**Hand-over: robot arm for the technical colleges**

I visited the office that buys for the state's technical colleges. They want a six-axis collaborative robot arm to load lathes and mills in training workshops, beside pupils and without a fence. The tender is for 300 arms a year over four years.

What they need:
- 10 kg, gripper included, held level at full stretch, with its centre up to 100 mm out from the tool face. Reach is 1200 mm, shoulder to wrist centre.
- 2 m/s at full reach, and return to a taught point within ±0.05 mm.
- Machines stand all round the bench, so the base must turn a full circle.
- 39 kg at most; two people lift it on.
- Coolant and hosing: IP66, 0 to 40 °C. Nothing along the arm that catches sleeves or swarf.
- Pupils guide it by hand and store points. The teacher must see from across the room that it is live.
- ISO 10218-1. A trapped person must be freed even with the power off.
- A college technician replaces a faulty axis in half a day with hand tools.

What it must fit:
- Bench: six M10 bolts on a 194 mm circle, and two 8 mm dowels opposite each other on that circle, midway between bolts. A 260 mm circle is free.
- Grippers: ISO 9409-1-50-4-M6 face, 24 V at up to 1 A.
- Our control box: 48 V DC, 1 kW, with an M23 plug on its cable.

Money: the lowest compliant bid wins, so the arm without its box may cost us 9,000 euros to make.

Us: we are general machine builders. Our tallest mill clears 300 mm above its table, and two fitters assemble everything.

**Design reasoning**

**What 10 kg at full stretch asks**

The tool face lies 116 mm beyond the wrist centre, so the load's centre is 1200 + 116 + 100 = 1416 mm from the shoulder. That is 98 N × 1.416 m = 139 Nm. The arm's own weight adds about 137 Nm, so the shoulder holds 276 Nm. The elbow holds 98 × 0.831 + 36 = 117 Nm.

On a level bench the base carries no weight torque. With about 32 kg m² stretched out, the motor's own rotor left aside, reaching 120°/s in 0.25 s takes 32 × 2.09 / 0.25 = 268 Nm.

**Three joint sizes, used in pairs**

| Option | Verdict |
|---|---|
| One size throughout | Two 8.5 kg joints at the wrist instead of 2 kg ones add 2 × 6.5 × 9.81 × 1.2 = 153 Nm at the shoulder |
| Six sizes | Lightest, but six housing patterns and six spares |
| Three sizes in pairs | Chosen: three patterns, and three spare joints cover six axes |

Each joint is a T: a barrel with motor and gear, and a side branch that joins it to a neighbour. The barrels are 150, 118 and 87 mm across.

**Bringing the tool back over the column**

The shoulder joint stands 199 mm beside the column, and the elbow joint reaches back 155 mm. A straight tube between them is cheap, but leaves the tool 44 mm out of the column's plane. The upper arm therefore steps 44 mm sideways. The forearm steps 128 mm aside, and the wrist returns the same 128 mm.

**Gear, motor and bearing for each axis**

A planetary gear costs less, but 3 arcminutes of play move the tool face 1.15 mm at 1316 mm. Strain-wave gears avoid that play.

| Axis | Needs, Nm | Rated / peak, Nm | Gear | Gear bears / brake stop, Nm | Bearing tilt allowed, Nm |
|---|---|---|---|---|---|
| Base | 268, starting | 279 / 459 | size 32, 120:1 | 892 / 800 | 700 |
| Shoulder | 276, holding | 279 / 459 | size 32, 120:1 | 892 / 800 | 700 |
| Elbow | 117 | 135 / 217 | size 25, 120:1 | 395 / 320 | 350 |
| Roll | 21 from the load | 135 / 217 | size 25, 120:1 | 395 / 320 | 350 |
| Bend | 21 from the load | 37 / 70 | size 20, 100:1 | 191 / 80 | 100 |
| Tool | 10, if the load sits 100 mm off axis | 37 / 70 | size 20, 100:1 | 191 / 80 | 100 |

The large motor gives 3.1 Nm × 120 × 0.75 = 279 Nm. One crossed roller bearing per joint takes the tilting moment. Its limit is a third of the static rating, which leaves room for a brake stop.

Eight M8 screws hold the large gear's cup on a 40 mm circle. Bare steel grips with 8 × 22 kN × 0.15 × 20 mm = 528 Nm, less than the 800 Nm stop. A diamond-coated shim roughly doubles the friction. The middle size gets one too; the small size doesn't need it.

**Feeling a touch without six torque sensors**

The cost aim rules out a torque sensor in each joint. Instead, one encoder reads the motor and a second the output. Contact shows in the motor current and in the gear's wind-up between the two. The output encoder has 20 bits: 2π / 2²⁰ × 1.316 m = 0.008 mm at the tool face.

**Castings for a 300 mm mill**

Milling a large housing from solid starts with about 150 × 191 × 166 mm, or 12.8 kg of aluminium. Die casting needs costly steel tools and can't easily form the closed rooms. Sand casting on cores suits 300 arms a year and the price. Housing walls are 5, 4.5 and 3.5 mm.

Seal, bearing shield, stator and rear bearing seats are all bored from the output face, so they share one axis. The upper arm is 377 mm between its shoulders, too tall to stand under the mill. Both links are clamped to an angle plate and hang past the table's edge, and the second end is located from the first.

| Pieces | Material | Process |
|---|---|---|
| Foot, housings, upper arm, forearm | A356 | sand cast, machined, painted |
| Output flanges, tool flange | 7075-T6 | turned, anodised |
| Bearing shields, forearm spigot, tool neck, collar | 6061-T6 | turned |
| Motor shafts, cable tubes | C45 | turned, ground |
| Caps, discs | ABS | injection moulded |
| Cap gaskets | foam | die cut |
| Bands | stainless 304 | laser cut, rolled |
| Foot plate, cable anchors | 5052-H32 | laser cut |
| Heat saddles | 6061-T6 | milled |
| Heat pads | silicone | die cut |
| Light ring | silicone | moulded |
| Drive and tool boards | FR4 | placed and soldered by machine |

Gears, bearings, motors, brakes, encoders, seals, connectors, the plugs of the caps' screw wells and the strap for the gripper's lead are bought.

**Nine seams that must stay dry and come apart**

Each spigot is held by radial screws and clocked by a pull dowel, under a peelable steel band. At a large seam, 800 Nm / (12 × 0.068 m) puts 980 N on each of twelve M6 screws.

The socket is stepped. The O-ring passes the screw holes untouched, then a 20° ramp squeezes it about 17%. The screw threads are blind, so water at a screw stops there. A double lip seal guards each turning output.

**Cables through every axis**

An outside cable would catch sleeves, and slip rings add cost and wear. Two power cores and a control cable, each 2.8 mm, run through steel tubes with bores of 22, 14 and 12 mm; only the control cable goes on through the last axis. Slit bushes grip them at both ends of each tube, so twist doesn't reach the plugs. In the smallest joint a full turn each way is spread over only 126 mm.

The base and shoulder boards pass their heat through a soft pad and an aluminium saddle into the housing. A cyan ring at the tool shows that the arm is live. Two buttons beside it serve hand guiding and storing points.

**Building and replacing a joint**

Motor, gear and output flange enter each housing from the output face; brake, encoders and board enter from the cap side. The two fitters complete joints on the bench, then stack them from the foot outward, threading the cables at each seam. Caps go on last; a soft plug is then pushed onto each cap screw's head and cut flush.

To replace a joint, the technician switches off the box, props up the arm beyond the joint, picks out the well plugs, takes off the caps, unplugs the cables, peels the bands, removes the screws and pulls the dowels.

**Check against the brief**

| Target | Verdict |
|---|---|
| 10 kg held level, 100 mm out | To be tested: 276 of 279 Nm rated. At a cautious 16 kPa of air-gap shear the shoulder motor lasts at only 209 Nm, so this pose needs a heat run, and the controller has the brake take over whenever the arm waits and nobody holds the guiding button: it holds 5 Nm × 120 = 600 Nm. While the arm is guided or works there, the load stays on the motor: the controller must limit that time by the winding's thermistor, or the motor needs a longer stack |
| 1200 mm reach | Met: 585 + 615 mm |
| 2 m/s | Partly met: 2.09 rad/s × 1.2 m = 2.5 m/s from the base alone. Beside pupils the 2 m/s is missed until contact forces are measured: they set the lower speed that the controller must keep to there |
| ±0.05 mm | To be tested |
| Full circle | Met: ±360°; cable life in twist to be tested |
| 39 kg | Missed: estimated at 41.7 kg. 2.7 kg must come off the castings and large gears; where a brake stop allows it has to be worked out |
| IP66, 0 to 40 °C | To be tested; large boards are estimated at 70 °C in a 25 °C room, so about 85 °C at 40 °C. The usual industrial range of electronics ends there, so the boards' parts must be chosen for more |
| Nothing to catch | Partly met: the arm's own cables run inside, and flush soft plugs close the caps' screw wells, which would otherwise hold swarf up to 22 mm deep. The thinnest plug grips by under 2 mm at its edge, so hosing must show that it stays in. The gripper's own short lead stays outside: a strap packed with the arm holds it flat on the gripper, but its plug still stands out of the collar and needs a smooth guard, which isn't in the model yet |
| Hand guiding, visible state | Buttons and light fitted; visibility to be tested |
| ISO 10218-1 | To be assessed: two channels watch each joint, but share encoders and current shunts. The common reader therefore has a separate circuit for each ring, so that motor and output encoder check each other through the gear. All three motor phases have a shunt, so that a false one shows in the sum of their currents |
| Freeing a person without power | Missed: a brake lever works only once four well plugs and four cap screws are out, and someone must support the arm. A sealed, guarded button in each cap must work the lever without tools, and the brake must grip again once it is let go. The button's rod past the board, its seal and its return spring have to be worked out |
| Axis replaced in half a day | To be tested |
| Bench | Missed by the cable's plug: the foot fits, with its 194 mm pattern and a 233 mm circle including the socket, but that leaves the plug 130 − 116 = 14 mm. It reaches past the free circle and needs room of its own. Question to the buyer: do the benches leave it? |
| Gripper | Met: standard face, 24 V at 1.5 A |
| 48 V, 1 kW | Met: M23 socket fitted, and the box holds the drives to 18 A, or 864 W. Six brakes take 48 W, the gripper up to 36 W, boards and light about 16 W: 964 W in all. At 21 A the drives alone could take 1008 W. Shoulder and elbow can't both run at full torque and speed |
| 9,000 euros | Not shown: paired sizes, sand castings and no torque sensors serve it, but quotes for bought pieces and castings, and the fitters' hours, have yet to be added up |
| 300 a year | Sand patterns and bench-built joints suit it; fitters' hours to be tested |

**Open points**

The model that follows has no brake buttons and no guard for the gripper's plug yet, and is still 2.7 kg too heavy.

Release waits for: brake buttons, speed beside pupils, weight, room for the cable's plug, the shoulder motor's heat at full stretch, board parts for more than 85 °C, a guard for the gripper's plug, cost.

design.py (build123d, millimetres) builds the pieces and their assembly, and ends with product, the parts list, where each made piece names the folder of its shop programs. Its other words: bodies: what moves as one, the first standing still; joins: how the copies of a body hold; joints: a tree, each at 0 in the pose drawn; couples: gears, screws, belts and cables; cables: drawn only; order: each copy with the way it comes from, and how far; show: about six seconds of the product at work; stands: false if it is held, hung or bolted down; mounted: what a wall, door or bench holds; yearly: how many are made in a year; spec: the ratings, loads, sizes and flows of such a product; drives: what moves each axis; tools: tool points with their payload; unit: two parts of one bought reducer or screw. Part 1 of 3:

FILE: design.py
"""Six-axis collaborative arm: 10 kg payload, about 41.7 kg where 39 kg are allowed, 1200 mm reach to the wrist's centre.

Six T-shaped joint modules in three sizes, a foot, an upper arm, a forearm and a tool collar.
In a module's frame the origin is where barrel and branch cross, +z runs to the cap and +y into the branch.
In a seam's frame the origin is the mouth of the socket and +z runs into it.
"""

import functools
import math
from collections import defaultdict
from types import SimpleNamespace

from build123d import *


# ---------------------------------------------------------------- sizes

UPPER_ARM, FOREARM, WRIST = 585, 615, 116  # shoulder to elbow, elbow to wrist centre, wrist centre to tool face
SHOULDER_ANGLE, ELBOW_ANGLE, WRIST_ANGLE = 24, -90, -80

# Fits and small sizes that all joints share
FIT, SEAM_FIT = 0.04, 0.1  # play of turned pilots and of bonded seats, and of the seams' spigots, off the shaft
FINE_FIT = 0.02  # play of the pilots of cup and main bearing, of the bearings that float or slide on, and of a seam's dowel across its slot
GEAR_FIT, WAVE_PRESS = 0.01, 0.02  # circular spline in the shield, H6/h5; wave generator on its ground seat: the two run true within 0.025
PRESS, SEAT_PRESS, RUBBER_PRESS = 0.01, 0.02, 0.2  # bearings, k5 and M6, the shield's spigot, H7/k6, and the seams' pull dowels; seats of fixed dowels, N7; seals and bushes
DOWEL_FLOAT = 0.3  # a seam's dowel stands in a slot, free by so much each way along the axis: only the shoulder stops the spigot
SEAL_RAMP, LAND_LEAD, LAND_PAST = 25, 2.5, 2  # cones that lead a seal's lip onto its land; the output flange's length of it, and how far it ends past the seal
RAMP, ORING_SQUEEZE, LEDGE = 20, 0.18, 2  # a seam's O-ring passes the screw holes untouched, and a ramp then leads it into a narrower bore
WASHER_W, WASHER_T, WASHER_ROOM, WASHER_PRESS = 2.2, 0.3, 1.2, 0.2
LEAD = 0.5  # lead-in chamfers
GAP = 0.5  # running gap between a housing and the next link
PITCH = {2.5: 0.45, 3: 0.5, 4: 0.7, 5: 0.8, 6: 1, 8: 1.25, 20: 1.5}
CLEAR = {2.5: 2.9, 3: 3.4, 4: 4.5, 5: 5.5, 6: 6.6, 8: 9, 10: 11}
HEAD = {2.5: 4.5, 3: 5.5, 4: 7, 5: 8.5, 6: 10, 8: 13}  # ISO 4762
KEY = {2.5: 2, 3: 2.5, 4: 3, 5: 4, 6: 5, 8: 6}
CONE_HEAD = 2.24  # ISO 10642 head, in thread diameters
BAND_T, BAND_GLUE, BAND_SLIT = 0.5, 0.05, 0.3
SEAM_SINK, HEAD_SINK = 0.5, 0.2  # seam screws lie this far under the band, other countersunk heads under their face
BEARING_W, BEARING_LIP = 7, 3
SHIELD_FLANGE, SHIELD_RECESS, SHIELD_SPIGOT, SHIELD_L = 4, 2, 3.5, 13
SNAP_T, SNAP_W, SNAP_DEPTH, SNAP_GAP = 1.5, 2.3, 0.6, 5  # snap rings for bores, type SB: thick, wide, depth of the groove, gap when seated
WINDING_GAP, AIR_GAP = 1.5, 0.4
GEAR_PILOT, CUP_PILOT, CUP_RIM = 2, 1.5, 0.8
WAVE_BORE, WAVE_WALL, CLIP_PLAY = 10, 3, 0.1  # the wave generator's hub holds its circlip and the inner seal
BRAKE_FLANGE, LEVER, LEVER_ANGLE = 3, (5, 3), 292  # the brake's release lever looks to the low side of the rim
RING_T, RING_W, RING_GAP, RING_SCREW, FLAT_ANGLE = 5, 7, 1, (3, 6), 245  # both encoder rings; the shaft's flats and the set screws look past the pillars
READER_T, READER_FLANGE, BOARD_T = 5, 1.6, 1.6
TUBE_WALL, TUBE_COLLAR, TUBE_STEP = 1.5, (1, 2), 0.5  # two such steps, each with its cone, lead the inner seal over the tube's far end
CORE, CORE_PITCH, LOOP, THIN_LOOP = 2.8, 3.2, 9, 5  # the harness's three cables and their bends; bends of the thin leads
BUSH_D, BUSH_RIM, BUSH_ANGLE = 14, 1.5, 45  # it grips the three cables in the hole of a drive board or an anchor
ANCHOR_T, ANCHOR_HUB, ANCHOR_EAR, ANCHOR_M, ANCHOR_PITCH, ANCHOR_SPACER = 1.5, 26, 7, 3, 38, (3.2, 6)  # the plates that hold the harness at each output and in the links
LINK_ANCHOR_SCREW, END_ANCHOR_ANGLE = 8, 60
PILLAR_M, PILLAR_AF, BOARD_PILLAR, PILLAR_ANGLES = 3, 5.5, 12, (30, 150, 270)
CAP_M, CAP_PILLAR, CAP_PILLAR_AF, CAP_ANGLES = 3, 50, 5.5, (45, 135, 225, 315)
HIGH_ANGLES, LOW_ANGLES = CAP_ANGLES[:2], CAP_ANGLES[2:]  # where the rim is high the cap's pillars stand on bosses, where it is low on the ribs
RIB_W, RIB_ROOT, RIM_BOSS_H, SPOT_D, SPOT_DEPTH = 9, 3, 12, 7, 1
SLOT_ANGLE, SLOT_ROOT, GUIDE_PLAY = 80, 3, 1  # the motor's plug leaves the sleeve by a cored slot, in which the stator's lead guide clocks it
PILLAR_STUD, CAP_STUD, PILLAR_HOLE = 8, 6, 6
GASKET_T, GASKET_SET = 2, 1.3  # closed-cell foam, free and squeezed
CAP_RIM, CAP_WALL, CAP_TOP, CAP_BOSS, CAP_FLOOR, CAP_HOLE = 4.8, 2.6, 3.4, 9.4, 3, 5.8
SKIRT_L, SKIRT_PLAY, SKIRT_EDGE = 3, 0.5, 1  # the cap reaches over the housing's rim and shuts the gasket in; the round of its lower edge
DISC_T, DISC_LEDGE, DISC_BEVEL, DISC_GLUE = 1.6, 4, 15, 0.1
TOP_SLANT, DISH, DISH_BLEND = 10, 0.58, 1.5  # the cap's top leans; the disc's dish, in disc diameters; its blends, in depths

# The three joint sizes: base and shoulder, elbow and roll, bend and tool
SIZES = dict(
    name=("Large", "Middle", "Small"),
    d=(150, 118, 87),  # barrel and branch
    front=(82.5, 62.5, 58.5),  # centre to the output face
    branch=(96, 73, 57),  # centre to the branch's band
    band=(20, 19, 9.5),
    lip=(0, 0, 2.5),  # land beyond the band
    blend=((40, 48), (30, 36), (22, 24)),  # run of the branch's blend along the barrel's flank, each way
    seam=(55, 42, 29),  # centre to the cap's seam
    slant=(18.5, 18.5, 21),
    top=(100, 89, 75),
    top_d=(148, 112, 84),
    top_edge=(12, 8, 6.5),
    overhang=(2, 2.2, 2),
    disc_d=(116, 93, 64),
    dish_depth=(4, 3, 2.5),
    cap_circle=(127, 101, 72),
    wall=(5, 4.5, 3.5),
    sleeve_wall=(5, 4.5, 4),
    bulkhead_t=(13, 11, 8),
    lug=(30, 22, 12),  # top of the ribs that carry the cap
    rim_pillar=(15, 20, 25),  # the cap's two short pillars
    socket=(136, 106, 78),  # H7
    socket_depth=(24, 22, 14),
    screw_at=(10, 9.5, 6.7),  # from the mouth
    ramp_at=(15, 14, 9.2),
    seal_bore=(134, 104, 77),  # H8
    oring=((130, 2), (100, 2), (74, 1.5)),  # greased
    oring_at=(20, 18.5, 11.7),
    seam_screw=((12, 6, 16), (8, 5, 12), (8, 3, 10)),  # count, thread, length
    link_anchor=(114, 89, ANCHOR_PITCH),  # between the screws of the anchor on a link's spigot
    dowel=((6, 12, 4), (5, 10, 3), (4, 8, 2)),  # across, long, thread to pull it by
    seal=((125, 140, 7), (100, 110, 5), (72, 80, 4)),
    web=(10, 8, 7),  # of the output flange
    anchor=((18, 25), (10, 16), (5, 12)),  # how far it stands off the web, length of its screws
    pocket=(100, 78, 56),  # inside every spigot; its wall keeps the seam's holes blind
    gear_size=(32, 25, 20),  # cup-type strain-wave gear
    ratio=(120, 120, 100),
    gear_d=(138, 107, 78),
    gear_l=(57, 46, 37),
    gear_out=(4, 6, 4),  # it stands out of the housing
    nose=((113, 20), (86, 19), (64, 16)),  # of the main bearing: across, long
    rollers=((102, 5.5, 22), (77, 4, 21), (54, 3, 7.5)),  # their circle, depth of their vee, its place from the output face
    tilt=(700, 350, 100),  # Nm that the main bearing allows: a third of its static moment rating
    inner_w=(17, 16, 12),  # of its inner ring, between output flange and flexspline
    cup=((81, 0.4), (62, 0.3), (51, 0.25)),  # across, wall
    boss=((52, 26, 8), (40, 20, 4.5), (32, 16, 4)),  # the cup's standard boss: across, bore, thick with its clamp ring
    shim=(0.1, 0.1, 0),  # the friction shim under the boss
    cup_screw=((8, 8, 20), (8, 6, 12), (8, 5, 10)),
    cup_circle=(40, 30, 24),  # the standard circles of these gear sizes
    spline_spigot=(90, 67, 54),
    spline_w=(20, 14, 8),
    wave_hub=(5, 6, 9),  # it reaches into the cup
    gear_screw=((12, 6, 55), (8, 5, 45), (8, 4, 35)),
    gear_circle=(125, 96, 70),
    out_screw=((8, 8, 20), (8, 6, 16), (8, 4, 12)),
    out_circle=(76, 58, 40),
    stator=((100, 60, 26, 7), (80, 52, 23, 6), (50, 34, 14, 4.5)),  # outside, bore, stack, end turns
    shield_gap=(4, WINDING_GAP, 4),  # from the bearing shield's face to the end turns
    lead_slot=((25, 36), (17, 28), (17, 19.5)),  # wide, from the axis
    rotor_bore=(40, 30, 26),
    bearing=(("6807", 35, 47, BEARING_W), ("6805", 25, 37, BEARING_W), ("6804", 20, 32, BEARING_W)),
    washer_free=(3, 2.2, 1.9),  # free height of the wave washer behind the rear bearing
    shield_boss=(55, 45, 35),  # round the front bearing; its end stands inside the winding
    shaft_end=(33, 24, 19),
    clip=((31.3, 3.7, 5.2, 1.5), (22.9, 3, 4.4, 1.2), (18, 2.5, 3.9, 1.2)),  # DIN 471: groove, back, lug, thick
    flat=(1, 0.8, 0.6),
    shaft_bore=(27, 19, 16),
    tube=(25, 17, 15),
    tube_press=(0.04, 0.03, 0.03),  # in the output flange
    tube_seal=((25, 47, 5), (17, 35, 5), (15, 28, 5)),
    tube_bearing=(("6705", 25, 32, 4), ("6703", 17, 23, 4), ("6702", 15, 21, 4)),
    brake=((78, 16), (58, 13), (40, 10)),
    pillar_circle=(86, 66, 49),
    board_d=(112, 88, 64),
    duct=(66, 52, 38),  # radius of the cables' way down between sleeve and wall
    lead=(2.8, 2.4, 1.8),  # one of the motor's three
    loop=(9, 7.5, 6),  # its bends
    motor_plug=("Large motor plug", "Motor plug", "Motor plug"),
    rated=(279, 135, 37),  # Nm: the motor's rating times the ratio, at 75% efficiency
    peak=(459, 217, 70),  # Nm: the board's current limit, at or under the gear's repeated peak
    momentary=(892, 395, 191),  # Nm that the gear bears in a brake stop; the brakes give 800, 320 and 80 at most
    speed=(120, 150, 180),
    motor_rating=("3.1 Nm, 9 Nm peak", "1.5 Nm, 4.5 Nm peak", "0.5 Nm, 1.7 Nm peak"),
    nm_per_amp=(0.135, 0.108, 0.105),  # 39 V between phases at full speed
    phase_amps=(38, 22, 9),  # at peak torque
    fuse=(20, 12, 5),  # A, before the bridges
    brake_rating=("5 Nm", "2 Nm", "0.6 Nm"),
    brake_watts=(12, 8, 4),
)
VOLTS, RAIL_AMPS = 48, 18

# A saddle and a soft pad take the heat of base's and shoulder's bridges from under the board into the housing
SADDLE_ANGLE, SADDLE_SPAN, SADDLE_RADII, SADDLE_SHELF = 275, 130, (26, 47.5, 56), 5  # its middle, its arc; the shelf's bore, the wall inside and outside
SADDLE_SCREW, SADDLE_CIRCLE, SADDLE_SCREW_ANGLES, SADDLE_WELL = (3, 40), 103, (235, 320), (6, 3.5)
SADDLE_ARCH, SADDLE_EYE = (10, 19), 8  # over the brake's lever; round the board's pillar
PAD_T, PAD_SET, PAD_MARGIN = 2, 1.6, 1  # free, squeezed

# Keyed sockets on the boards, each with its plug in: along x, along y, high. The cores leave the flat ones along +y, the others upward.
FLAT_PLUGS = {"Harness plug": (10.2, 20, 5.2), "Control plug": (8.2, 12, 5), "Motor plug": (14, 20, 5.4), "Large motor plug": (22, 22, 8)}
PLUGS = {**FLAT_PLUGS, "Brake plug": (6, 4.5, 7), "Signal plug": (10.5, 3.5, 7), "Outlet plug": (13.5, 3.5, 7)}
PINS = {  # x, y, hole
    "Harness plug": [(-2.5, -7, 1.8), (2.5, -7, 1.8)], "Control plug": [(x, y, 0.8) for y in (-4.5, -2.5) for x in (-2, 0, 2)],
    "Motor plug": [(-4.6, -7, 1.8), (-1.1, -7, 1.8), (2.4, -7, 1.8), (5.5, -8, 0.7), (5.5, -6, 0.7)],
    "Large motor plug": [(-7.5, -8, 2.6), (-1.5, -8, 2.6), (4.5, -8, 2.6), (9, -9, 0.7), (9, -7, 0.7)],
    "Brake plug": [(-1, 0, 0.8), (1, 0, 0.8)], "Signal plug": [(1.6 * k - 4, 0, 0.7) for k in range(6)], "Outlet plug": [(1.6 * k - 5.6, 0, 0.7) for k in range(8)]}
TUBE_POWER_X, TUBE_CONTROL_X, BRANCH_POWER_X, BRANCH_CONTROL_X, MOTOR_EDGE = -13.8, -23.4, -11.3, -1.6, 3  # on every drive board

# Foot
FOOT_D, FOOT_H, FOOT_RIM, FOOT_BELLY = 216, 88, 10, 46
FOOT_BOLTS, FOOT_BOLT_M, FOOT_CIRCLE, FOOT_SEAT, FOOT_SEAT_D = 6, 10, 194, 13.5, 21
POCKET_FLOOR, POCKET_NOSE, POCKET_CENTRE, POCKET_FLARE, POCKET_DRAFT, POCKET_EDGE, POCKET_ROOT = 15, 12, 95.5, 25, 6, 3, 2
FOOT_BORE, FOOT_DOWEL, FOOT_DOWEL_ANGLES = 148, (8, 10), (30, 210)
PLATE_D, PLATE_T, PLATE_SINK, PLATE_CIRCLE, PLATE_SCREW = 175, 4, 0.5, 164, (6, 4, 12)
PLATE_ORING, PLATE_GROOVE = (150, 2), 1.5
INLET_Z, INLET_FACE, INLET_SEAT, INLET_M, INLET_L = 30, 90, 30, 20, 14

# Upper arm and forearm: round sections at even steps, as (sideways, across)
UPPER_ROWS = [(0, 150), (0, 149), (-3, 146), (-7, 141), (-13, 136), (-21, 130), (-31, 124), (-40, 120), (-44, 118)]
FORE_ROWS = [(0, 118), (4, 118), (16, 115), (40, 111), (72, 105), (97, 99), (114, 94), (124, 90), (128, 87), (128, 87), (128, 87), (128, 87)]
LINK_WALL, LINK_LAND, LINK_TAPER = 4.5, 9, 26
# The forearm's spigot is a turned ring of its own, screwed and doweled to a milled face
END_BORE, END_CIRCLE, END_SCREW, END_DOWEL = 32, 46, (6, 4, 16), (4, 12)

# Tool end, from the mouth of the last seam
NECK_L, LIGHT_W, COLLAR_L, COLLAR_EDGE = 17, 3.5, 48, 6
BUTTON_D, BUTTON_AT, BUTTON_ANGLES = 8, 31, (73, 107)
TOOL_D, TOOL_RECESS, TOOL_CIRCLE, TOOL_M, TOOL_PIN, TOOL_PIN_ANGLE = 63, (31.5, 6), 50, 6, (6, 7), 90  # ISO 9409-1-50-4-M6
TOOL_T, TOOL_SCREW, TOOL_SCREW_ANGLE, TOOL_SCREW_WELL = 12, (4, 4, 10), 22.5, (7.5, 2)
LIGHT_BORE, LIGHT_FREE, LIGHT_STEP, STRIP_T = 80, 4.2, 0.8, 1.4  # the silicone ring is squeezed to LIGHT_W and seals the collar
COLLAR_SPIGOT, COLLAR_BORE, COLLAR_FLOOR = 76, 62, 5
COLLAR_SCREW, COLLAR_CIRCLE, NOTCH = (6, 3, 10), 68, (9, 8)
NECK_BOSS, NECK_BORE = 3, 50
TOOL_BOARD, TOOL_BOARD_SCREW, TOOL_BOARD_CIRCLE, SPACER = 54, (4, 2.5, 10), 44, (2.7, 5, 4)
BUTTON_L, OUTLET_ANGLE, OUTLET_M, OUTLET_PITCH, OUTLET_AF, OUTLET_WELL = 15, 300, 8, 1, 10, (16, 5.5)  # the well takes a box spanner
TOOL_PLUGS = {"control": ("Control plug", -2, 4, 0), "outlet": ("Outlet plug", 9.25, 16, -30),  # x, y, turn
              "buttons": ("Signal plug", 0, -14, 0), "light": ("Brake plug", 15.5, 0, 90)}


def sin(angle):
    return math.sin(math.radians(angle))


def cos(angle):
    return math.cos(math.radians(angle))


def tan(angle):
    return math.tan(math.radians(angle))


class Size(SimpleNamespace):
    __hash__ = object.__hash__


def duct_y(j, x):
    return math.floor(2 * math.sqrt(j.duct ** 2 - x ** 2)) / 2


def joint_size(column):
    """One column of SIZES, with the stations along the module's axis that follow from it."""
    j = Size(**{name: values[column] for name, values in SIZES.items()})
    j.r, j.neck = j.d / 2, j.band + j.lip
    j.mouth = j.branch + j.neck
    j.pitch = j.mouth + GAP + j.front
    j.seat_r = j.r - BAND_T - BAND_GLUE
    j.rim = j.seam + SKIRT_L
    j.rim_boss = j.lug + CAP_PILLAR - j.rim_pillar
    j.gear_face = -j.front - j.gear_out
    j.gear_rear = j.gear_face + j.gear_l
    j.bulkhead = j.gear_rear + SHIELD_FLANGE
    j.front_bearing = j.gear_rear + BEARING_LIP
    j.stack_front = j.bulkhead + SHIELD_SPIGOT + j.shield_gap + j.stator[3]
    j.stack_rear = j.stack_front + j.stator[2]
    j.rear_bearing = j.stack_rear + j.stator[3] + WINDING_GAP
    j.rear = j.rear_bearing + BEARING_W + BEARING_LIP
    j.sleeve_r = j.stator[0] / 2 + j.sleeve_wall
    j.winding_r = j.stator[0] / 2 - 3
    j.wave_front = j.gear_rear - j.spline_w + 1 - j.wave_hub
    j.shaft_front = j.wave_front + j.tube_seal[2] + GAP
    j.wave_seat = j.wave_front + WAVE_BORE
    j.motor_ring = j.rear + j.brake[1] + RING_GAP
    j.reader = j.motor_ring + RING_T + RING_GAP
    j.output_ring = j.reader + READER_T + RING_GAP
    j.board = j.reader + READER_FLANGE + BOARD_PILLAR
    j.web_face = j.gear_face - j.web
    j.floor = j.gear_out - GAP + j.web  # of the output flange's pocket, in its seam's frame
    j.cup_face = j.gear_face + j.inner_w - CUP_PILOT
    j.cup_seat = j.inner_w - CUP_PILOT - j.shim  # in the main bearing's inner ring
    j.snap_groove = j.bearing[2] + 2 * SNAP_DEPTH
    j.ring_seat = j.tube - 2 * TUBE_STEP
    j.flange_r = j.pillar_circle / 2 + 3.5
    j.code_r = j.shaft_end / 2 + RING_W
    to_tube = lambda kind, x, mouth: (kind, x, mouth + PLUGS[kind][1] / 2, 180)
    to_duct = lambda kind, x, loop: (kind, x, duct_y(j, abs(x) + PINS[kind][-1][0]) - loop - PLUGS[kind][1] / 2, 0)
    j.plugs = {  # kind, x, y, turn
        "tube power": to_tube("Harness plug", TUBE_POWER_X, -15), "branch power": to_duct("Harness plug", BRANCH_POWER_X, LOOP),
        "tube control": to_tube("Control plug", TUBE_CONTROL_X, -10), "branch control": to_duct("Control plug", BRANCH_CONTROL_X, LOOP),
        "motor": to_duct(j.motor_plug, MOTOR_EDGE + PLUGS[j.motor_plug][0] / 2, j.loop),
        "brake": ("Brake plug", j.board_d / 2 - 5, 4, 90), "encoder": ("Signal plug", j.board_d / 2 - 5, -5.5, 90)}
    return j


LARGE, MIDDLE, SMALL = map(joint_size, range(3))
TOOL_FACE = WRIST - SMALL.front - GAP
LOW = (Align.CENTER, Align.CENTER, Align.MIN)
OVER = Rot(180, 0, 0)

# ---------------------------------------------------------------- shared features


def bevelled(corners):
    """An (r, z) outline in which a corner given as (r, z, size) is chamfered."""
    points = []
    for k, corner in enumerate(corners):
        if len(corner) == 2:
            points.append(corner)
            continue
        for other in (corners[k - 1], corners[(k + 1) % len(corners)]):
            share = corner[2] / math.dist(corner[:2], other[:2])
            points.append(tuple(a + (b - a) * share for a, b in zip(corner[:2], other[:2])))
    return points


def section(corners):
    """The half section of a round piece, to be revolved about Z."""
    with BuildSketch(Plane.XZ) as sketch:
        with BuildLine():
            Polyline(*bevelled(corners), close=True)
        make_face()
    return sketch.sketch


def turned(corners):
    with BuildPart() as part:
        revolve(section(corners), Axis.Z)
    return part.part


def ring(bore, outside, start, end, *edge):
    return [(bore / 2, start, *edge), (outside / 2, start, *edge), (outside / 2, end, *edge), (bore / 2, end, *edge)]


def angles(count, first=None):
    return [(180 / count if first is None else first) + k * 360 / count for k in range(count)]


def circle_of(diameter, turns, z=0):
    return [Pos(diameter / 2 * cos(a), diameter / 2 * sin(a), z) for a in turns]


def radial(radius, turns, z):
    """Places on a cylinder, each with its +z pointing outward."""
    return [Rot(0, 0, a) * Pos(radius, 0, z) * Rot(0, 90, 0) for a in turns]


def tap_drill(m):
    return math.floor((m - PITCH[m]) * 10 + 0.5) / 10 if m > 3 else m - PITCH[m]


def drill_depth(m, depth):
    return math.ceil(2 * (depth + 1.6 * PITCH[m])) / 2


def tapped(m, depth):
    """A blind tapped hole from z = 0 downward, with its pilot and drill point."""
    r, floor = tap_drill(m) / 2, drill_depth(m, depth)
    return turned([(0, 1), (m / 2, 1), (m / 2, -depth), (r, -depth), (r, -floor), (0, -floor - r / tan(59))])


def drilled(d, depth):
    return turned([(0, 1), (d / 2, 1), (d / 2, -depth), (0, -depth - d / 2 / tan(59))])


def countersunk(m, sink, depth):
    """A clearance hole whose ISO 10642 head lies sink below z = 0."""
    top, r = CONE_HEAD * m / 2 + sink, CLEAR[m] / 2
    return turned([(0, 0.3), (top + 0.3, 0.3), (r, r - top), (r, -depth), (0, -depth)])


def slotted(length, width, depth):
    """A slot along x from z = 0 downward."""
    with BuildPart() as slot:
        with BuildSketch(Plane.XY.offset(1)):
            SlotOverall(length, width)
        extrude(amount=-depth - 1)
    return slot.part


def thread_depth(m, engaged):
    return math.ceil(2 * (engaged + 1.5 * PITCH[m])) / 2


def seam_places(j, radius):
    return radial(radius, angles(j.seam_screw[0]), j.screw_at)


def seam_grip(j):
    """From the top of a seam screw or dowel to the spigot."""
    return j.seat_r - SEAM_SINK - j.socket / 2


def socket_bore(j):
    r, seal = j.socket / 2, j.seal_bore / 2
    return [(r + LEAD, 0), (r, LEAD), (r, j.ramp_at), (seal, j.ramp_at + (r - seal) / tan(RAMP)), (seal, j.socket_depth)]


def dowel_slot(d):
    return d + 2 * DOWEL_FLOAT, d + FINE_FIT


@functools.cache
def socket_cuts(j):
    """What is taken from a neck: the socket, the band's seat, the screws' countersinks and the dowel's slot."""
    wall = j.r - j.socket / 2 + 1
    return [turned([(0, 0), *socket_bore(j), (0, j.socket_depth)]), turned(ring(2 * j.seat_r, j.d + 2, j.lip or -1, j.neck)),
            *[at * countersunk(j.seam_screw[1], SEAM_SINK, wall) for at in seam_places(j, j.seat_r)],
            radial(j.seat_r, [0], j.screw_at)[0] * slotted(*dowel_slot(j.dowel[0]), wall)]


def groove_w(j):
    return 1.35 * j.oring[1]


def groove_d(j):
    return round(j.seal_bore - 2 * (1 - ORING_SQUEEZE) * j.oring[1], 1)


def spigot_outline(j, length):
    """The outside of a spigot from its root to its tip, with the O-ring's groove."""
    r, tip, root, half = (j.socket - SEAM_FIT) / 2, (j.seal_bore - SEAM_FIT) / 2, groove_d(j) / 2, groove_w(j) / 2
    return [(r, 0), (r, j.ramp_at), (tip, j.ramp_at + r - tip), (tip, j.oring_at - half), (root, j.oring_at - half), (root, j.oring_at + half),
            (tip, j.oring_at + half), (tip, length, 0.3)]


def dowel_depth(j):
    return round(j.dowel[1] - seam_grip(j) + 0.6, 1)


def tee(r, start, end, reach, low, high):
    """A barrel along Z and a branch of the same radius along Y, blended. low, high: where the blend ends on flank and crown."""
    with BuildPart() as barrel:
        with Locations((0, 0, start)):
            Cylinder(r, end - start, rotation=(0, 0, -90), align=LOW)
        with BuildSketch(Plane.YZ):
            Polygon((0, low[0]), (2 * r, 2 * low[1] - low[0]), (2 * r, 2 * high[1] - high[0]), (0, high[0]), align=None)
        extrude(amount=2 * r, both=True, mode=Mode.SUBTRACT)
    faces = [f for f in barrel.faces() if f.geom_type == GeomType.CYLINDER or abs(f.normal_at().Z) > 0.9999]
    quarter = [[1] * 3, [math.sqrt(0.5)] * 3, [1] * 3]
    for x in (r, -r):
        flanks = [[(x, reach, 0), (x, 0, 0), (x, 0, flank)] for flank, _ in (low, high)]
        for flank, (_, crown) in zip(flanks, (low, high)):
            rows = [[(at, reach, math.copysign(r, crown)), (at, r, math.copysign(r, crown)), (at, r, crown)] for at in (x, 0)]
            faces.append(Face.make_bezier_surface([flank, *rows], quarter))
        faces.append(Face(Wire([*(Edge.make_bezier(*flank) for flank in flanks), Edge.make_line(flanks[0][2], flanks[1][2])])))
    mouth = Plane((0, reach, 0), (1, 0, 0), (0, 1, 0))
    faces.append(Face(Wire([Edge.make_circle(r, mouth, a, a + 90) for a in (0, 90, 180, 270)])))
    return Solid(Shell(faces)).fix()


def slanted(height, angle):
    return Plane((0, 0, height), (1, 0, 0), (0, -sin(angle), cos(angle)))


def rim_plane(j):
    return slanted(j.rim, j.slant)


def branch_seam(j):
    return Plane((0, j.mouth, 0), (1, 0, 0), (0, -1, 0)).location


def output_seam(j):
    return Pos(0, 0, -j.front - GAP) * OVER


# ---------------------------------------------------------------- joint housing


def crowns(j):
    return -min(j.front - 2, j.r + 10), j.seam + j.r * tan(j.slant) - 1.5


def housing_skin(j, start, end):
    low, high = crowns(j)
    return tee(j.r, start, end, j.branch, (-j.blend[0], low), (j.blend[1], high))


def ledge_r(j):
    """The cast bore behind a socket, on whose step the spigot stops."""
    return j.seal_bore / 2 - LEDGE


def housing_room(j, start, end):
    """The cored room, less two bosses on the wall close under the rim, where a drill and a tap of standard length reach them."""
    r, back = j.r - j.wall, j.mouth - j.socket_depth - 4
    with BuildPart() as room:
        add(tee(r, start, end, back, (j.wall - j.blend[0], -r - 1), (j.blend[1] - j.wall, crowns(j)[1] - j.wall)))
        with BuildSketch(Plane.XY.offset(j.rim_boss + SPOT_DEPTH)):
            with Locations(*[Rot(0, 0, a) * Pos(j.cap_circle / 2, 0) for a in HIGH_ANGLES]):
                Circle(RIB_W / 2)
                Rectangle(j.r, RIB_W, align=(Align.MIN, Align.CENTER))
        extrude(amount=-RIM_BOSS_H, mode=Mode.SUBTRACT)
    return room.part


def cap_seats(j, z=0):
    """Where the cap's pillars stand: the two on the bosses, and the two on the ribs."""
    return circle_of(j.cap_circle, HIGH_ANGLES, j.rim_boss + z), circle_of(j.cap_circle, LOW_ANGLES, j.lug + z)


def stop_r(j):
    """The step behind the lip seal, which the gear just passes."""
    return (j.gear_d + 1) / 2


def front_bores(j):
    """The seats that are bored from the output face: seal, bulkhead, stator, rear bearing."""
    seal_r, stator_r, seat_r, seal_end = j.seal[1] / 2, j.stator[0] / 2, (j.bearing[2] + FINE_FIT) / 2, GAP + j.seal[2] - j.front
    lip = j.rear_bearing + BEARING_W + WASHER_ROOM
    return [(seal_r + LEAD, -j.front), (seal_r, LEAD - j.front), (seal_r, seal_end), (stop_r(j), seal_end), (stop_r(j), j.bulkhead),
            (stator_r, j.bulkhead, LEAD), (stator_r, j.stack_rear), (j.winding_r + 1, j.stack_rear), (j.winding_r + 1, j.rear_bearing),
            (seat_r, j.rear_bearing, LEAD), (seat_r, lip), (seat_r - 2, lip), (seat_r - 2, j.rear + 3)]


def lead_slot(j):
    """The way out for the motor's plug and leads: open to the branch and to the cap, from just under the stator's rear end."""
    width, inner = j.lead_slot
    with BuildPart() as slot:
        with BuildSketch(Plane.XY.offset(j.stack_rear - 1)):
            with PolarLocations(inner, 1, SLOT_ANGLE):
                RectangleRounded(j.sleeve_r + SLOT_ROOT - inner, width, SLOT_ROOT, align=(Align.MIN, Align.CENTER))
        extrude(amount=j.rear + 5 - j.stack_rear)
    return slot.part


def housing_frame(j):
    """What is cast inside the shell, before boring: bulkhead, motor sleeve, four ribs and the ring for the seal."""
    out, back, fill = j.r - j.wall + 2, j.bulkhead + j.bulkhead_t, 2
    with BuildPart() as frame:
        revolve(section([(0, j.bulkhead), (out, j.bulkhead), (out, back), (j.sleeve_r + fill, back), (j.sleeve_r, back + fill), (j.sleeve_r, j.rear), (0, j.rear)]), Axis.Z)
        with BuildSketch(Plane.XY.offset(back - 1)) as ribs:
            Circle(j.sleeve_r)
            with PolarLocations((j.sleeve_r + out - 3) / 2, len(CAP_ANGLES), CAP_ANGLES[0]):
                Rectangle(out - j.sleeve_r + 2, RIB_W)
            fillet([v for v in ribs.vertices() if math.hypot(v.X, v.Y) < j.sleeve_r + 0.1], RIB_ROOT)
        extrude(amount=j.lug + SPOT_DEPTH - back + 1)
        revolve(section(ring(0, 2 * out, -j.front, -j.r + j.wall - 1.5)), Axis.Z)
        add(lead_slot(j), mode=Mode.SUBTRACT)
    return frame.part


@functools.cache
def make_housing(j):
    with BuildPart() as housing:
        add(housing_skin(j, -j.front, j.top + 20))
        add(branch_seam(j) * turned(ring(0, j.d, 0, j.neck)))
        split(bisect_by=rim_plane(j), keep=Keep.BOTTOM)
        add(housing_room(j, -j.front - 1, j.top + 20), mode=Mode.SUBTRACT)
        add(branch_seam(j) * turned(ring(0, 2 * ledge_r(j), 0, j.socket_depth + 5)), mode=Mode.SUBTRACT)
        add(housing_frame(j))
        revolve(section([(0, -j.front), *front_bores(j), (0, j.rear + 3)]), Axis.Z, mode=Mode.SUBTRACT)
        add([branch_seam(j) * cut for cut in socket_cuts(j)], mode=Mode.SUBTRACT)
        with Locations(*circle_of(j.gear_circle, angles(j.gear_screw[0], gear_turn(j)), j.bulkhead - 1)):
            Cylinder(j.gear_screw[1] / 2, j.bulkhead_t + 3, align=LOW, mode=Mode.SUBTRACT)
        with Locations(*circle_of(j.pillar_circle, PILLAR_ANGLES, j.rear)):
            add(tapped(PILLAR_M, thread_depth(PILLAR_M, PILLAR_STUD - BRAKE_FLANGE)), mode=Mode.SUBTRACT)
        for seats in cap_seats(j):
            with Locations(*seats):
                Cylinder(SPOT_D / 2, SPOT_DEPTH, align=LOW, mode=Mode.SUBTRACT)
                add(tapped(CAP_M, thread_depth(CAP_M, CAP_STUD)), mode=Mode.SUBTRACT)
        if j is LARGE:
            with Locations(*saddle_screws(j.rear)):
                add(tapped(SADDLE_SCREW[0], saddle_thread()), mode=Mode.SUBTRACT)
    return housing.part


def gear_turn(j):
    """The first gear screw, so that all of them miss the ribs."""
    return CAP_ANGLES[0] + 180 / j.gear_screw[0]


# ---------------------------------------------------------------- cap, disc, gasket, band


def cap_form(j, rim_r, top_r, drop, edge):
    with BuildPart() as form:
        with BuildSketch(slanted(j.seam + SKIRT_EDGE, j.slant)):
            Ellipse(rim_r, rim_r / cos(j.slant))
        with BuildSketch(slanted(j.top - drop, TOP_SLANT)):
            Ellipse(top_r, top_r / cos(TOP_SLANT))
        loft(ruled=True)
        fillet(form.faces().filter_by(GeomType.PLANE).sort_by(Axis.Z)[-1].edges(), edge)
    return form.part


@functools.cache
def cap_skin(j):
    with BuildPart() as skin:
        for angle in (0, 45, 90):  # the skirt's rounded edge
            r = j.r + j.overhang - SKIRT_EDGE * (1 - sin(angle))
            with BuildSketch(slanted(j.seam + SKIRT_EDGE * (1 - cos(angle)), j.slant)):
                Ellipse(r, r / cos(j.slant))
        loft()
        add(cap_form(j, j.r + j.overhang, j.top_d / 2, 0, j.top_edge))
    return skin.part


def skirt_room(j):
    """The rebate that takes the housing's rim and the gasket, with draft."""
    with BuildPart() as room:
        for height, r in ((j.seam - 1, j.r + SKIRT_PLAY), (j.rim + GASKET_SET / cos(j.slant), j.r + SKIRT_PLAY - 0.07)):
            with BuildSketch(slanted(height, j.slant)):
                Ellipse(r, r / cos(j.slant))
        loft(ruled=True)
    return room.part


@functools.cache
def cap_room(j):
    """The hollow of the cap, less its four bosses."""
    with BuildPart() as room:
        add(cap_form(j, j.r + j.overhang - CAP_RIM, j.top_d / 2 - CAP_WALL, CAP_TOP, j.top_edge - CAP_WALL))
        free = j.top_d / 2 - CAP_WALL - j.cap_circle / 2 - CAP_BOSS / 2 > 1.5  # else the boss is tied to the wall
        with BuildSketch(Plane.XY.offset(j.lug + CAP_PILLAR)):
            with PolarLocations(j.cap_circle / 2, len(CAP_ANGLES), CAP_ANGLES[0]):
                Circle(CAP_BOSS / 2)
                if not free:
                    Rectangle(12, CAP_BOSS, align=(Align.MIN, Align.CENTER))
        extrude(amount=40, taper=-0.6, mode=Mode.SUBTRACT)
        add(skirt_room(j))
    return room.part


def disc_rim(j, play=0):
    r = j.disc_d / 2 - play
    return (r, 0), (r - DISC_T * tan(DISC_BEVEL), -DISC_T)


@functools.cache
def cap_cuts(j):
    """The disc's seat with the opening under it, and the four screw wells."""
    (r, _), (low, _) = disc_rim(j)
    hole, floor, well = low - DISC_LEDGE, -DISC_T - DISC_GLUE, j.lug + CAP_PILLAR + CAP_FLOOR
    seat = turned([(0, 1), (r + tan(DISC_BEVEL), 1), (low - DISC_GLUE * tan(DISC_BEVEL), floor), (hole, floor), (hole - 3 * tan(DISC_BEVEL), floor - 3), (0, floor - 3)])
    screw = turned([(0, 40), (CAP_HOLE / 2 + 40 * tan(0.6), 40), (CAP_HOLE / 2, 0), (CLEAR[CAP_M] / 2, 0), (CLEAR[CAP_M] / 2, -CAP_FLOOR - 1), (0, -CAP_FLOOR - 1)])
    return [slanted(j.top, TOP_SLANT).location * seat, *[at * screw for at in circle_of(j.cap_circle, CAP_ANGLES, well)]]


def make_cap(j):
    with BuildPart() as cap:
        add(cap_skin(j))
        add(cap_room(j), mode=Mode.SUBTRACT)
        add(cap_cuts(j), mode=Mode.SUBTRACT)
    return cap.part


def well_plug_l(j, turn):
    """From a cap screw's head to the cap's slanting top."""
    return j.top + j.cap_circle / 2 * sin(turn) * tan(TOP_SLANT) - j.lug - CAP_PILLAR - CAP_FLOOR - CAP_M


def make_well_plug(j, turn):
    """It stands on a cap screw's head, fills the well and is cut flush with the cap; in the cap's frame."""
    low, high = (CAP_HOLE / 2 + z * tan(0.6) + RUBBER_PRESS / 2 for z in (CAP_M, 40))
    well = circle_of(j.cap_circle, [turn], j.lug + CAP_PILLAR + CAP_FLOOR)[0]
    with BuildPart() as plug:
        add(well * turned([(0, CAP_M), (low, CAP_M), (high, 40), (0, 40)]))
        add(cap_skin(j), mode=Mode.INTERSECT)
    return plug.part


def make_disc(j):
    r, depth, shift = DISH * j.disc_d / 2, j.dish_depth, DISC_T * tan(22.5)
    rim_top, rim_low = disc_rim(j, DISC_GLUE)
    inside, outside = [(r - depth, -depth), (r + shift, -DISC_T)], [(r, 0), (r - depth + shift, -depth - DISC_T)]  # corners of the dish's flank
    with BuildPart() as disc:
        with BuildSketch(Plane.XZ) as half:
            Polygon((0, -depth - DISC_T), outside[1], inside[1], rim_low, rim_top, outside[0], inside[0], (0, -depth), align=None)
            for corners, radius in ((inside, DISH_BLEND * depth - DISC_T / 2), (outside, DISH_BLEND * depth + DISC_T / 2)):
                fillet([half.vertices().sort_by_distance(corner)[0] for corner in corners], radius)
        revolve(axis=Axis.Z)
    return disc.part


def gasket_radii(j):
    return j.r, j.r - j.wall


def make_gasket(j):
    with BuildPart() as gasket:
        with BuildSketch():
            outside, inside = gasket_radii(j)
            Ellipse(outside, outside / cos(j.slant))
            Ellipse(inside, inside / cos(j.slant), mode=Mode.SUBTRACT)
        extrude(amount=GASKET_T)
    return gasket.part


def band_angle(j):
    return 360 - math.degrees(BAND_SLIT / j.r)


def band_width(j):
    return j.band - 0.2


def make_band(j):
    """A rolled strip, sprung over the seam's screws; its slit is on the far side."""
    with BuildPart() as band:
        revolve(section(ring(j.d - 2 * BAND_T, j.d, 0, band_width(j))), Axis.Z, band_angle(j))
    return band.part


# ---------------------------------------------------------------- made pieces inside a joint


def flange_outline(j):
    """The output flange in its seam's frame: outside from the gear's side to the tip, then the bores back."""
    land, face, track = -GAP - GAP - j.seal[2] - LAND_PAST, j.gear_out - GAP, j.seal[0] / 2
    bore, pilot, skirt = (j.tube - j.tube_press) / 2, j.rollers[0] / 2, j.nose[0] / 2 + 1
    spigot = spigot_outline(j, j.socket_depth)
    return [(track - LAND_LEAD * tan(SEAL_RAMP), land), (track, land + LAND_LEAD), (track, 0), (*spigot[0], 0.3), *spigot[1:], (j.pocket / 2, j.socket_depth, LEAD),
            (j.pocket / 2, j.floor), (bore, j.floor), (bore, face, 0.3), (pilot, face), (pilot, face - GEAR_PILOT, LEAD), (skirt, face - GEAR_PILOT), (skirt, land, LEAD)]


def seam_thread(j):
    return thread_depth(j.seam_screw[1], j.seam_screw[2] - seam_grip(j))


def spigot_cuts(j):
    """The seam screws' blind threads and the dowel's seat."""
    return [*[at * tapped(j.seam_screw[1], seam_thread(j)) for at in seam_places(j, j.socket / 2)],
            radial(j.socket / 2, [0], j.screw_at)[0] * drilled(j.dowel[0] - PRESS, dowel_depth(j))]


def output_holes(j, z=0):
    return circle_of(j.out_circle, angles(j.out_screw[0]), z)


def anchor_holes(pitch, z=0, turn=0):
    return circle_of(pitch, angles(2, turn), z)


def make_output_flange(j):
    with BuildPart() as flange:
        revolve(section(flange_outline(j)), Axis.Z)
        with Locations(*output_holes(j)):
            Cylinder(CLEAR[j.out_screw[1]] / 2, j.socket_depth, align=LOW, mode=Mode.SUBTRACT)
        with Locations(*anchor_holes(ANCHOR_PITCH)):
            Cylinder(ANCHOR_M / 2, j.socket_depth, align=LOW, mode=Mode.SUBTRACT)
        add(spigot_cuts(j), mode=Mode.SUBTRACT)
    return flange.part


def cut_flat(d, depth, start, length):
    """Takes a flat off the +x side of the round piece that is being built."""
    with Locations((d / 2 - depth, 0, start)):
        Box(depth + 1, d, length, align=(Align.MIN, Align.CENTER, Align.MIN), mode=Mode.SUBTRACT)


def tube_stations(j):
    """From the output flange's end: where the ground land ends, and the far end."""
    return j.output_ring - RING_GAP - 0.3 - j.web_face, j.output_ring + RING_T - j.web_face


def tube_outline(j, stock=0):
    """Pressed into the output flange up to its collar. The inner seal and a bearing run on the land; the encoder's set screw marks only the smaller seat behind it."""
    (rise, width), (step, end), cone = TUBE_COLLAR, tube_stations(j), TUBE_STEP / tan(SEAL_RAMP)
    r, land, seat = j.tube / 2, (j.tube - FINE_FIT) / 2 + stock, (j.ring_seat - FINE_FIT) / 2
    return [(r - TUBE_WALL, 0, 0.3), (r + stock, 0, 0.3), (r + stock, j.web), (r + rise, j.web), (r + rise, j.web + width, 0.3), (land, j.web + width),
            (land, step - stock / tan(SEAL_RAMP)), (seat, step + cone), (seat, end - cone), (seat - TUBE_STEP, end), (r - TUBE_WALL, end, 0.2)]


def make_cable_tube(j):
    with BuildPart() as tube:
        revolve(section(tube_outline(j)), Axis.Z)
    return tube.part

def anchor_corners(pitch, offset=0):
    """Where the four straight flanks meet hub and ears, anticlockwise from the hub's lower right."""
    hub, ear = ANCHOR_HUB / 2 + offset, ANCHOR_EAR / 2 + offset
    lean = math.degrees(math.acos((hub - ear) / (pitch / 2)))
    flank = [(hub * cos(lean), hub * sin(lean)), (pitch / 2 + ear * cos(lean), ear * sin(lean))]
    half = [*((x, -y) for x, y in flank), *flank[::-1]]
    return [*half, *((-x, -y) for x, y in half)]


def make_anchor(pitch):
    """A bush in its middle grips the harness."""
    with BuildPart() as anchor:
        with BuildSketch():
            Circle(ANCHOR_HUB / 2)
            Polygon(*anchor_corners(pitch), align=None)
            with Locations(*anchor_holes(pitch)):
                Circle(ANCHOR_EAR / 2)
        extrude(amount=ANCHOR_T)
        Hole(BUSH_D / 2)
        with Locations(*anchor_holes(pitch)):
            Hole(CLEAR[ANCHOR_M] / 2)
    return anchor.part


def shaft_stations(j):
    """From the wave generator's end: where the journals begin and end, and the far end."""
    return j.front_bearing + 0.3 - j.shaft_front, j.rear + 1 - j.shaft_front, j.motor_ring + RING_T - j.shaft_front


def clip_groove(j):
    end = j.wave_seat + CLIP_PLAY / 2 - j.shaft_front
    return end - j.clip[3] - CLIP_PLAY, end


def shaft_outline(j, stock=0):
    """stock: what is left on the journals and the wave generator's seat for grinding."""
    (nose, tail, end), (near, far) = shaft_stations(j), clip_groove(j)
    tip, journal, shoulder, seat = (j.shaft_end - FIT) / 2, (j.bearing[1] + PRESS) / 2 + stock, j.bearing[1] / 2 + 1.5, (j.rotor_bore - FIT) / 2
    front, rotor, rear = (z - j.shaft_front for z in (j.front_bearing + BEARING_W, j.stack_front - 0.5, j.rear_bearing))
    hub = (j.shaft_end + WAVE_PRESS) / 2 + stock
    rear_step = [(seat, rear - 1, 0.3), (shoulder, rear - 1), (shoulder, rear)] if seat > shoulder else [(seat, rear, 0.3)]
    return [(j.shaft_bore / 2, 0), (tip, 0, 0.3), (tip, near), (j.clip[0] / 2, near), (j.clip[0] / 2, far), (hub, far), (hub, nose), (journal, nose, 0.2), (journal, front),
            (shoulder, front), (shoulder, front + 1), (seat + 1, front + 1), (seat + 1, rotor), (seat, rotor), *rear_step, (journal, rear), (journal, tail, 0.3),
            (tip, tail), (tip, end, LEAD), (j.shaft_bore / 2, end)]


def make_motor_shaft(j):
    nose, tail, end = shaft_stations(j)
    with BuildPart() as shaft:
        revolve(section(shaft_outline(j)), Axis.Z)
        cut_flat(j.shaft_end - FIT, j.flat, 0, nose)  # it backs up the wave generator's press fit
        cut_flat(j.shaft_end - FIT, j.flat, tail, end - tail)  # for the brake's hub and the motor encoder's ring
    return shaft.part


def snap_flanks():
    start = BEARING_LIP + BEARING_W - CLIP_PLAY / 2
    return start, start + SNAP_T + CLIP_PLAY


def shield_outline(j):
    """Between its lip and a snap ring the front bearing takes the wave generator's thrust both ways."""
    seat, spigot, step = (j.bearing[2] - PRESS) / 2, (j.stator[0] + PRESS) / 2, SHIELD_FLANGE + SHIELD_SPIGOT
    boss, root, (near, far) = j.shield_boss / 2, j.snap_groove / 2, snap_flanks()
    return [(j.gear_d / 2, 0, LEAD), (j.gear_d / 2, SHIELD_FLANGE, LEAD), (spigot, SHIELD_FLANGE), (spigot, step, LEAD), (boss, step), (boss, SHIELD_L, 0.3),
            (seat, SHIELD_L, LEAD), (seat, far), (root, far), (root, near), (seat, near),
            (seat, BEARING_LIP), (seat - 2, BEARING_LIP), (seat - 2, SHIELD_RECESS), (j.spline_spigot / 2, SHIELD_RECESS), (j.spline_spigot / 2, 0, 0.3)]


def gear_holes(j, z=0):
    return circle_of(j.gear_circle, angles(j.gear_screw[0], gear_turn(j)), z)


def make_bearing_shield(j):
    with BuildPart() as shield:
        revolve(section(shield_outline(j)), Axis.Z)
        with Locations(*gear_holes(j)):
            Hole(CLEAR[j.gear_screw[1]] / 2)
    return shield.part


SADDLE_H = LARGE.board - PAD_SET - LARGE.rear


def saddle_screws(z=0):
    return circle_of(SADDLE_CIRCLE, SADDLE_SCREW_ANGLES, z)


def saddle_thread():
    return thread_depth(SADDLE_SCREW[0], SADDLE_SCREW[1] + SADDLE_WELL[1] - SADDLE_H)


def saddle_eye(z=0):
    return circle_of(LARGE.pillar_circle, PILLAR_ANGLES[-1:], z)


def make_saddle():
    """It stands on the rear face of the motor's sleeve, in thermal paste; its shelf lies under the three half bridges."""
    bore, inside, outside = SADDLE_RADII
    under = SADDLE_H - SADDLE_SHELF
    with BuildPart() as saddle:
        with BuildSketch(Plane.XZ.rotated((0, 0, SADDLE_ANGLE - SADDLE_SPAN / 2))):
            Polygon((inside, 0), (outside, 0), (outside, SADDLE_H), (bore, SADDLE_H), (bore, under), (inside, under), align=None)
        revolve(axis=Axis.Z, revolution_arc=SADDLE_SPAN)
        with Locations(Rot(0, 0, LEVER_ANGLE)):
            Box(outside + 1, *SADDLE_ARCH, align=(Align.MIN, Align.CENTER, Align.MIN), mode=Mode.SUBTRACT)
        with Locations(*saddle_eye()):
            Hole(SADDLE_EYE / 2)
        with Locations(*saddle_screws(SADDLE_H)):
            CounterBoreHole(CLEAR[SADDLE_SCREW[0]] / 2, SADDLE_WELL[0] / 2, SADDLE_WELL[1])
    return saddle.part


def pad_radii():
    return SADDLE_RADII[0] + PAD_MARGIN, SADDLE_RADII[2] - PAD_MARGIN


def make_heat_pad():
    inside, outside = pad_radii()
    with BuildPart() as pad:
        with BuildSketch(Plane.XZ.rotated((0, 0, SADDLE_ANGLE - SADDLE_SPAN / 2))):
            Polygon(*ring(2 * inside, 2 * outside, 0, PAD_T), align=None)
        revolve(axis=Axis.Z, revolution_arc=SADDLE_SPAN)
        with Locations(*saddle_eye()):
            Hole(SADDLE_EYE / 2 + PAD_MARGIN)
    return pad.part


def plug_place(plug):
    _, x, y, turn = plug
    return Pos(x, y, BOARD_T) * Rot(0, 0, turn)


def round_board(d, screws, m, plugs, hole=0):
    with BuildPart() as board:
        Cylinder(d / 2, BOARD_T, align=LOW)
        if hole:
            Hole(hole / 2)
        with Locations(*screws):
            Hole((m + 0.2) / 2)
        for plug in plugs.values():  # plated holes of the power pins
            for x, y, pin in PINS[plug[0]]:
                if pin > 1:
                    with Locations(plug_place(plug) * Pos(x, y)):
                        Hole(pin / 2)
    return board.part


def make_drive_board(j):
    return round_board(j.board_d, circle_of(j.pillar_circle, PILLAR_ANGLES), PILLAR_M, j.plugs, BUSH_D)


# ---------------------------------------------------------------- bought pieces inside a joint


def d_bore(d, flat, start, length):
    """The bore of a hub that is driven by a flat."""
    with BuildPart() as bore:
        with Locations((0, 0, start)):
            Cylinder(d / 2, length, align=LOW)
        if flat:
            cut_flat(d, flat, start, length)
    return bore.part


def make_stator(j):
    d, bore, stack, turns = j.stator
    with BuildPart() as stator:
        revolve(section(ring(bore, d - FIT, 0, stack, 0.3)), Axis.Z)
        with BuildSketch(Plane.XY.offset(-turns)):  # twelve coils
            Circle(j.winding_r)
            Circle(bore / 2 + 1.5, mode=Mode.SUBTRACT)
            with PolarLocations(d / 3, 12, 0):
                Rectangle(d / 2, 1, mode=Mode.SUBTRACT)
        extrude(amount=stack + 2 * turns)
        with BuildSketch(Plane.XY.offset(stack)):  # the potted guide that the leads leave by
            Circle(d / 2 - LEAD)
            Circle(j.winding_r - 2, mode=Mode.SUBTRACT)
            Rectangle(d, j.lead_slot[0] - 2 * GUIDE_PLAY, align=(Align.MIN, Align.CENTER), mode=Mode.INTERSECT)
        extrude(amount=turns)
    return stator.part


def make_rotor(j):
    r, length, magnet = j.stator[1] / 2 - AIR_GAP, j.stator[2] + 1, 1.5
    with BuildPart() as rotor:
        revolve(section(ring(j.rotor_bore, 2 * r, 0, length, 0.3)), Axis.Z)
        with PolarLocations(r, 10):  # gaps between the ten magnets
            Box(2 * magnet, 1, length, align=LOW, mode=Mode.SUBTRACT)
    return rotor.part


def ball_track(bearing, play=0):
    _, bore, outside, width = bearing
    vee, mid = (outside - bore) / 12, width / 2
    r = bore / 2 + 1 + vee + play
    return [(r, 0), (r, mid - 1.5 * vee), (r - vee, mid - vee / 2), (r - vee, mid + vee / 2), (r, mid + 1.5 * vee), (r, width)]


def make_inner_race(bearing):
    _, bore, _, width = bearing
    return turned([(bore / 2, 0, 0.3), *ball_track(bearing), (bore / 2, width, 0.3)])


def make_outer_race(bearing):
    _, _, outside, width = bearing
    return turned([(outside / 2, 0, 0.3), (outside / 2, width, 0.3), *ball_track(bearing, 0.05)[::-1]])


def make_wave_washer(j):
    r, rise = j.bearing[2] / 2 - 0.3, WASHER_ROOM + WASHER_PRESS - WASHER_T
    trough = (r - WASHER_W / 2) * cos(45)
    waves = [(-r - 0.5, rise), (-trough, 0), (0, rise), (trough, 0), (r + 0.5, rise)]
    with BuildPart() as washer:
        with BuildSketch(Plane.XZ):
            with BuildLine():
                under, over = (Spline(*[(x, z + lift) for x, z in waves], tangents=[(1, 0)] * len(waves)) for lift in (0, WASHER_T))
                Line(under @ 0, over @ 0)
                Line(under @ 1, over @ 1)
            make_face()
        extrude(amount=r + 1, both=True)
        revolve(section(ring(2 * (r - WASHER_W), 2 * r, -1, 3)), Axis.Z, mode=Mode.INTERSECT)
    return washer.part


def roller_track(j, r):
    _, vee, mid = j.rollers
    return [(r, mid - vee), (r - vee, mid), (r, mid + vee), (r, mid + vee + 1.5)]


def cup_holes(j, z=0):
    return circle_of(j.cup_circle, angles(j.cup_screw[0], 0), z)


def inner_ring_threads(j):
    """Blind, from the output face and from the flexspline's seat: (places, thread, depth)."""
    (_, out_m, out_l), (_, cup_m, cup_l) = j.out_screw, j.cup_screw
    return [([at * OVER for at in output_holes(j)], out_m, thread_depth(out_m, out_l - j.web)),
            (cup_holes(j, j.cup_seat), cup_m, thread_depth(cup_m, cup_l - j.boss[2]))]


def spline_pilot(j):
    return j.rollers[0] + 2


def make_main_inner_ring(j):
    """Its recess centres the flexspline's boss; in the two larger sizes a rim carries the rollers round the cup."""
    seat, bore, floor, room = j.boss[0] / 2, j.boss[1] / 2, j.cup_seat, j.cup[0] / 2 + 1
    collar, depth = j.tube / 2 + TUBE_COLLAR[0] + GAP, TUBE_COLLAR[1] + GAP
    track = roller_track(j, (j.rollers[0] - FIT) / 2)
    rim = [(room, track[-1][1], LEAD), (room, j.inner_w)] if track[-1][1] > j.inner_w else []
    mouth = [(bore, depth), (collar, depth), (collar, 0)] if collar > bore else [(bore, 0)]  # it clears the cable tube's collar
    with BuildPart() as inner:
        revolve(section([*mouth, (track[0][0], 0, LEAD), *track, *rim, (seat, j.inner_w, 0.3), (seat, floor), (bore, floor)]), Axis.Z)
        for spots, m, deep in inner_ring_threads(j):
            with Locations(*spots):
                Cylinder(m / 2, deep, align=(Align.CENTER, Align.CENTER, Align.MAX), mode=Mode.SUBTRACT)
    return inner.part


def make_main_outer_ring(j):
    """Its rear bore is centred on the circular spline's spigot. In the small size the counterbores for the screws' heads graze its nose."""
    (nose, step), start, end, pilot = j.nose, GEAR_PILOT + GAP, j.gear_l - j.spline_w, spline_pilot(j) / 2
    track = roller_track(j, j.rollers[0] / 2)
    with BuildPart() as outer:
        revolve(section([(track[0][0], start), (nose / 2, start, LEAD), (nose / 2, step), (j.gear_d / 2, step, LEAD), (j.gear_d / 2, end), (pilot, end, 0.3),
                         (pilot, track[-1][1]), *track[::-1]]), Axis.Z)
        with Locations(*[at * OVER for at in gear_holes(j)]):
            CounterBoreHole(CLEAR[j.gear_screw[1]] / 2, (HEAD[j.gear_screw[1]] + GAP) / 2, step)
    return outer.part


def make_circular_spline(j):
    bore, front, rear = j.cup[0] / 2 + 0.2, (spline_pilot(j) - FINE_FIT) / 2, (j.spline_spigot - GEAR_FIT) / 2
    end = j.spline_w + SHIELD_RECESS - 0.2
    with BuildPart() as spline:
        revolve(section([(bore, -GEAR_PILOT), (front, -GEAR_PILOT, 0.3), (front, 0), (j.gear_d / 2, 0), (j.gear_d / 2, j.spline_w, LEAD), (rear, j.spline_w),
                         (rear, end, 0.2), (bore, end)]), Axis.Z)
        with Locations(*gear_holes(j)):
            Hole(CLEAR[j.gear_screw[1]] / 2)
    return spline.part


def make_flexspline(j):
    """A thin diaphragm joins boss and cup."""
    (r, wall), boss, bore, thick = (j.cup[0] / 2, j.cup[1]), (j.boss[0] - FINE_FIT) / 2, j.boss[1] / 2, j.boss[2]
    floor, end = CUP_PILOT + 1, j.gear_rear - 1 - j.cup_face
    teeth = end - j.spline_w + 2
    with BuildPart() as cup:
        revolve(section([(bore, 0), (boss, 0, 0.3), (boss, floor), (r - CUP_RIM + wall, floor), (r - CUP_RIM + wall, teeth), (r, teeth), (r, end), (r - CUP_RIM, end),
                         (r - CUP_RIM, floor + wall), (boss, floor + wall), (boss, thick), (bore, thick, 0.3)]), Axis.Z)
        with Locations(*cup_holes(j)):
            Hole(CLEAR[j.cup_screw[1]] / 2)
    return cup.part


def make_friction_shim(j):
    """Its diamond grains bite into the cup's boss and the main bearing, so that the boss doesn't slip in a brake stop."""
    with BuildPart() as shim:
        revolve(section(ring(j.boss[1], j.boss[0] - GAP, 0, j.shim)), Axis.Z)
        with Locations(*cup_holes(j)):
            Hole(CLEAR[j.cup_screw[1]] / 2)
    return shim.part


def make_wave_generator(j):
    """Pressed on the motor shaft with retaining compound, until its nose holds the front bearing against the shoulder; the circlip secures it."""
    r, seat, nose = j.cup[0] / 2 - CUP_RIM - 0.15, j.tube_seal[1] / 2, j.bearing[1] / 2 + 1.5
    front, rear, end = j.wave_hub, j.gear_rear - 1 - j.wave_front, j.front_bearing - j.wave_front
    ball = (r - 0.2 * j.gear_size, r - 0.05 * j.gear_size)  # the flexible bearing's ball track
    with BuildPart() as wave:
        revolve(section([(0, WAVE_BORE), (seat, WAVE_BORE), (seat, 0, LEAD), (seat + WAVE_WALL, 0, LEAD), (seat + WAVE_WALL, front), (ball[0], front), (ball[0], front + 1),
                         (ball[1], front + 1), (ball[1], front), (r, front), (r, rear), (ball[1], rear), (ball[1], rear - 1), (ball[0], rear - 1), (ball[0], rear),
                         (nose, rear), (nose, end), (0, end)]), Axis.Z)
        revolve(section([(0, end - 0.3), (j.shaft_end / 2, end - 0.3), (j.shaft_end / 2 + 0.3, end), (0, end)]), Axis.Z, mode=Mode.SUBTRACT)
        add(d_bore(j.shaft_end, j.flat, 0, end), mode=Mode.SUBTRACT)
    return wave.part


def make_circlip(j):
    groove, back, lug, thick = j.clip
    with BuildPart() as clip:
        with BuildSketch():
            with Locations((-back / 4, 0)):
                Circle(groove / 2 + 0.75 * back)
            with Locations((groove / 2 + lug / 2 - 1, 0)):
                RectangleRounded(lug + 1, 2 * lug + 1, 1)
            Circle(groove / 2, mode=Mode.SUBTRACT)
            Rectangle(groove, 1, align=(Align.MIN, Align.CENTER), mode=Mode.SUBTRACT)
            with Locations(*[(groove / 2 + lug / 2 - 0.5, side * (lug + 1) / 2) for side in (1, -1)]):  # for the pliers
                Circle(1, mode=Mode.SUBTRACT)
        extrude(amount=thick)
    return clip.part


def make_snap_ring(j):
    """It has no lugs, so it clears the motor shaft's collar."""
    with BuildPart() as snap:
        with BuildSketch():
            Circle(j.snap_groove / 2)
            Circle(j.snap_groove / 2 - SNAP_W, mode=Mode.SUBTRACT)
            Rectangle(j.snap_groove, SNAP_GAP, align=(Align.MIN, Align.CENTER), mode=Mode.SUBTRACT)
        extrude(amount=SNAP_T)
    return snap.part


def make_lip_seal(bore, outside, width, double=False):
    """Open toward +z, the side that it holds back: a pressure there shuts the lip. A second lip at its back keeps a fill of grease between the two."""
    shaft, r = bore / 2, (outside + RUBBER_PRESS) / 2
    lips = [(shaft - 0.3, width - 1.2), (shaft + 0.7, 1.4), (shaft - 0.1, 0.8)] if double else [(shaft - 0.15, width - 1.2)]
    return turned([(shaft + 0.6, 0), (r, 0), (r, width), (r - 1.2, width), (r - 1.2, 1.2), (shaft + 1.8, 1.2), (shaft + 1.2, width - 0.6), *lips])


def make_brake_body(j):
    r, length, bore, room = j.brake[0] / 2, j.brake[1], j.shaft_end / 2 + 3.5, j.brake[0] / 2 - 2
    with BuildPart() as brake:
        revolve(section([(bore, 0), (j.flange_r, 0), (j.flange_r, BRAKE_FLANGE), (r, BRAKE_FLANGE), (r, length, LEAD), (bore, length), (bore, 4), (room, 4), (room, 2), (bore, 2)]), Axis.Z)
        with Locations(*circle_of(j.pillar_circle, PILLAR_ANGLES)):
            Hole(CLEAR[PILLAR_M] / 2)
        with Locations(Rot(0, 0, LEVER_ANGLE) * Pos(r - 1, 0, length - 1 - LEVER[1])):
            Box(j.board_d / 2 + 5 - r, *LEVER, align=(Align.MIN, Align.CENTER, Align.MIN))
    return brake.part
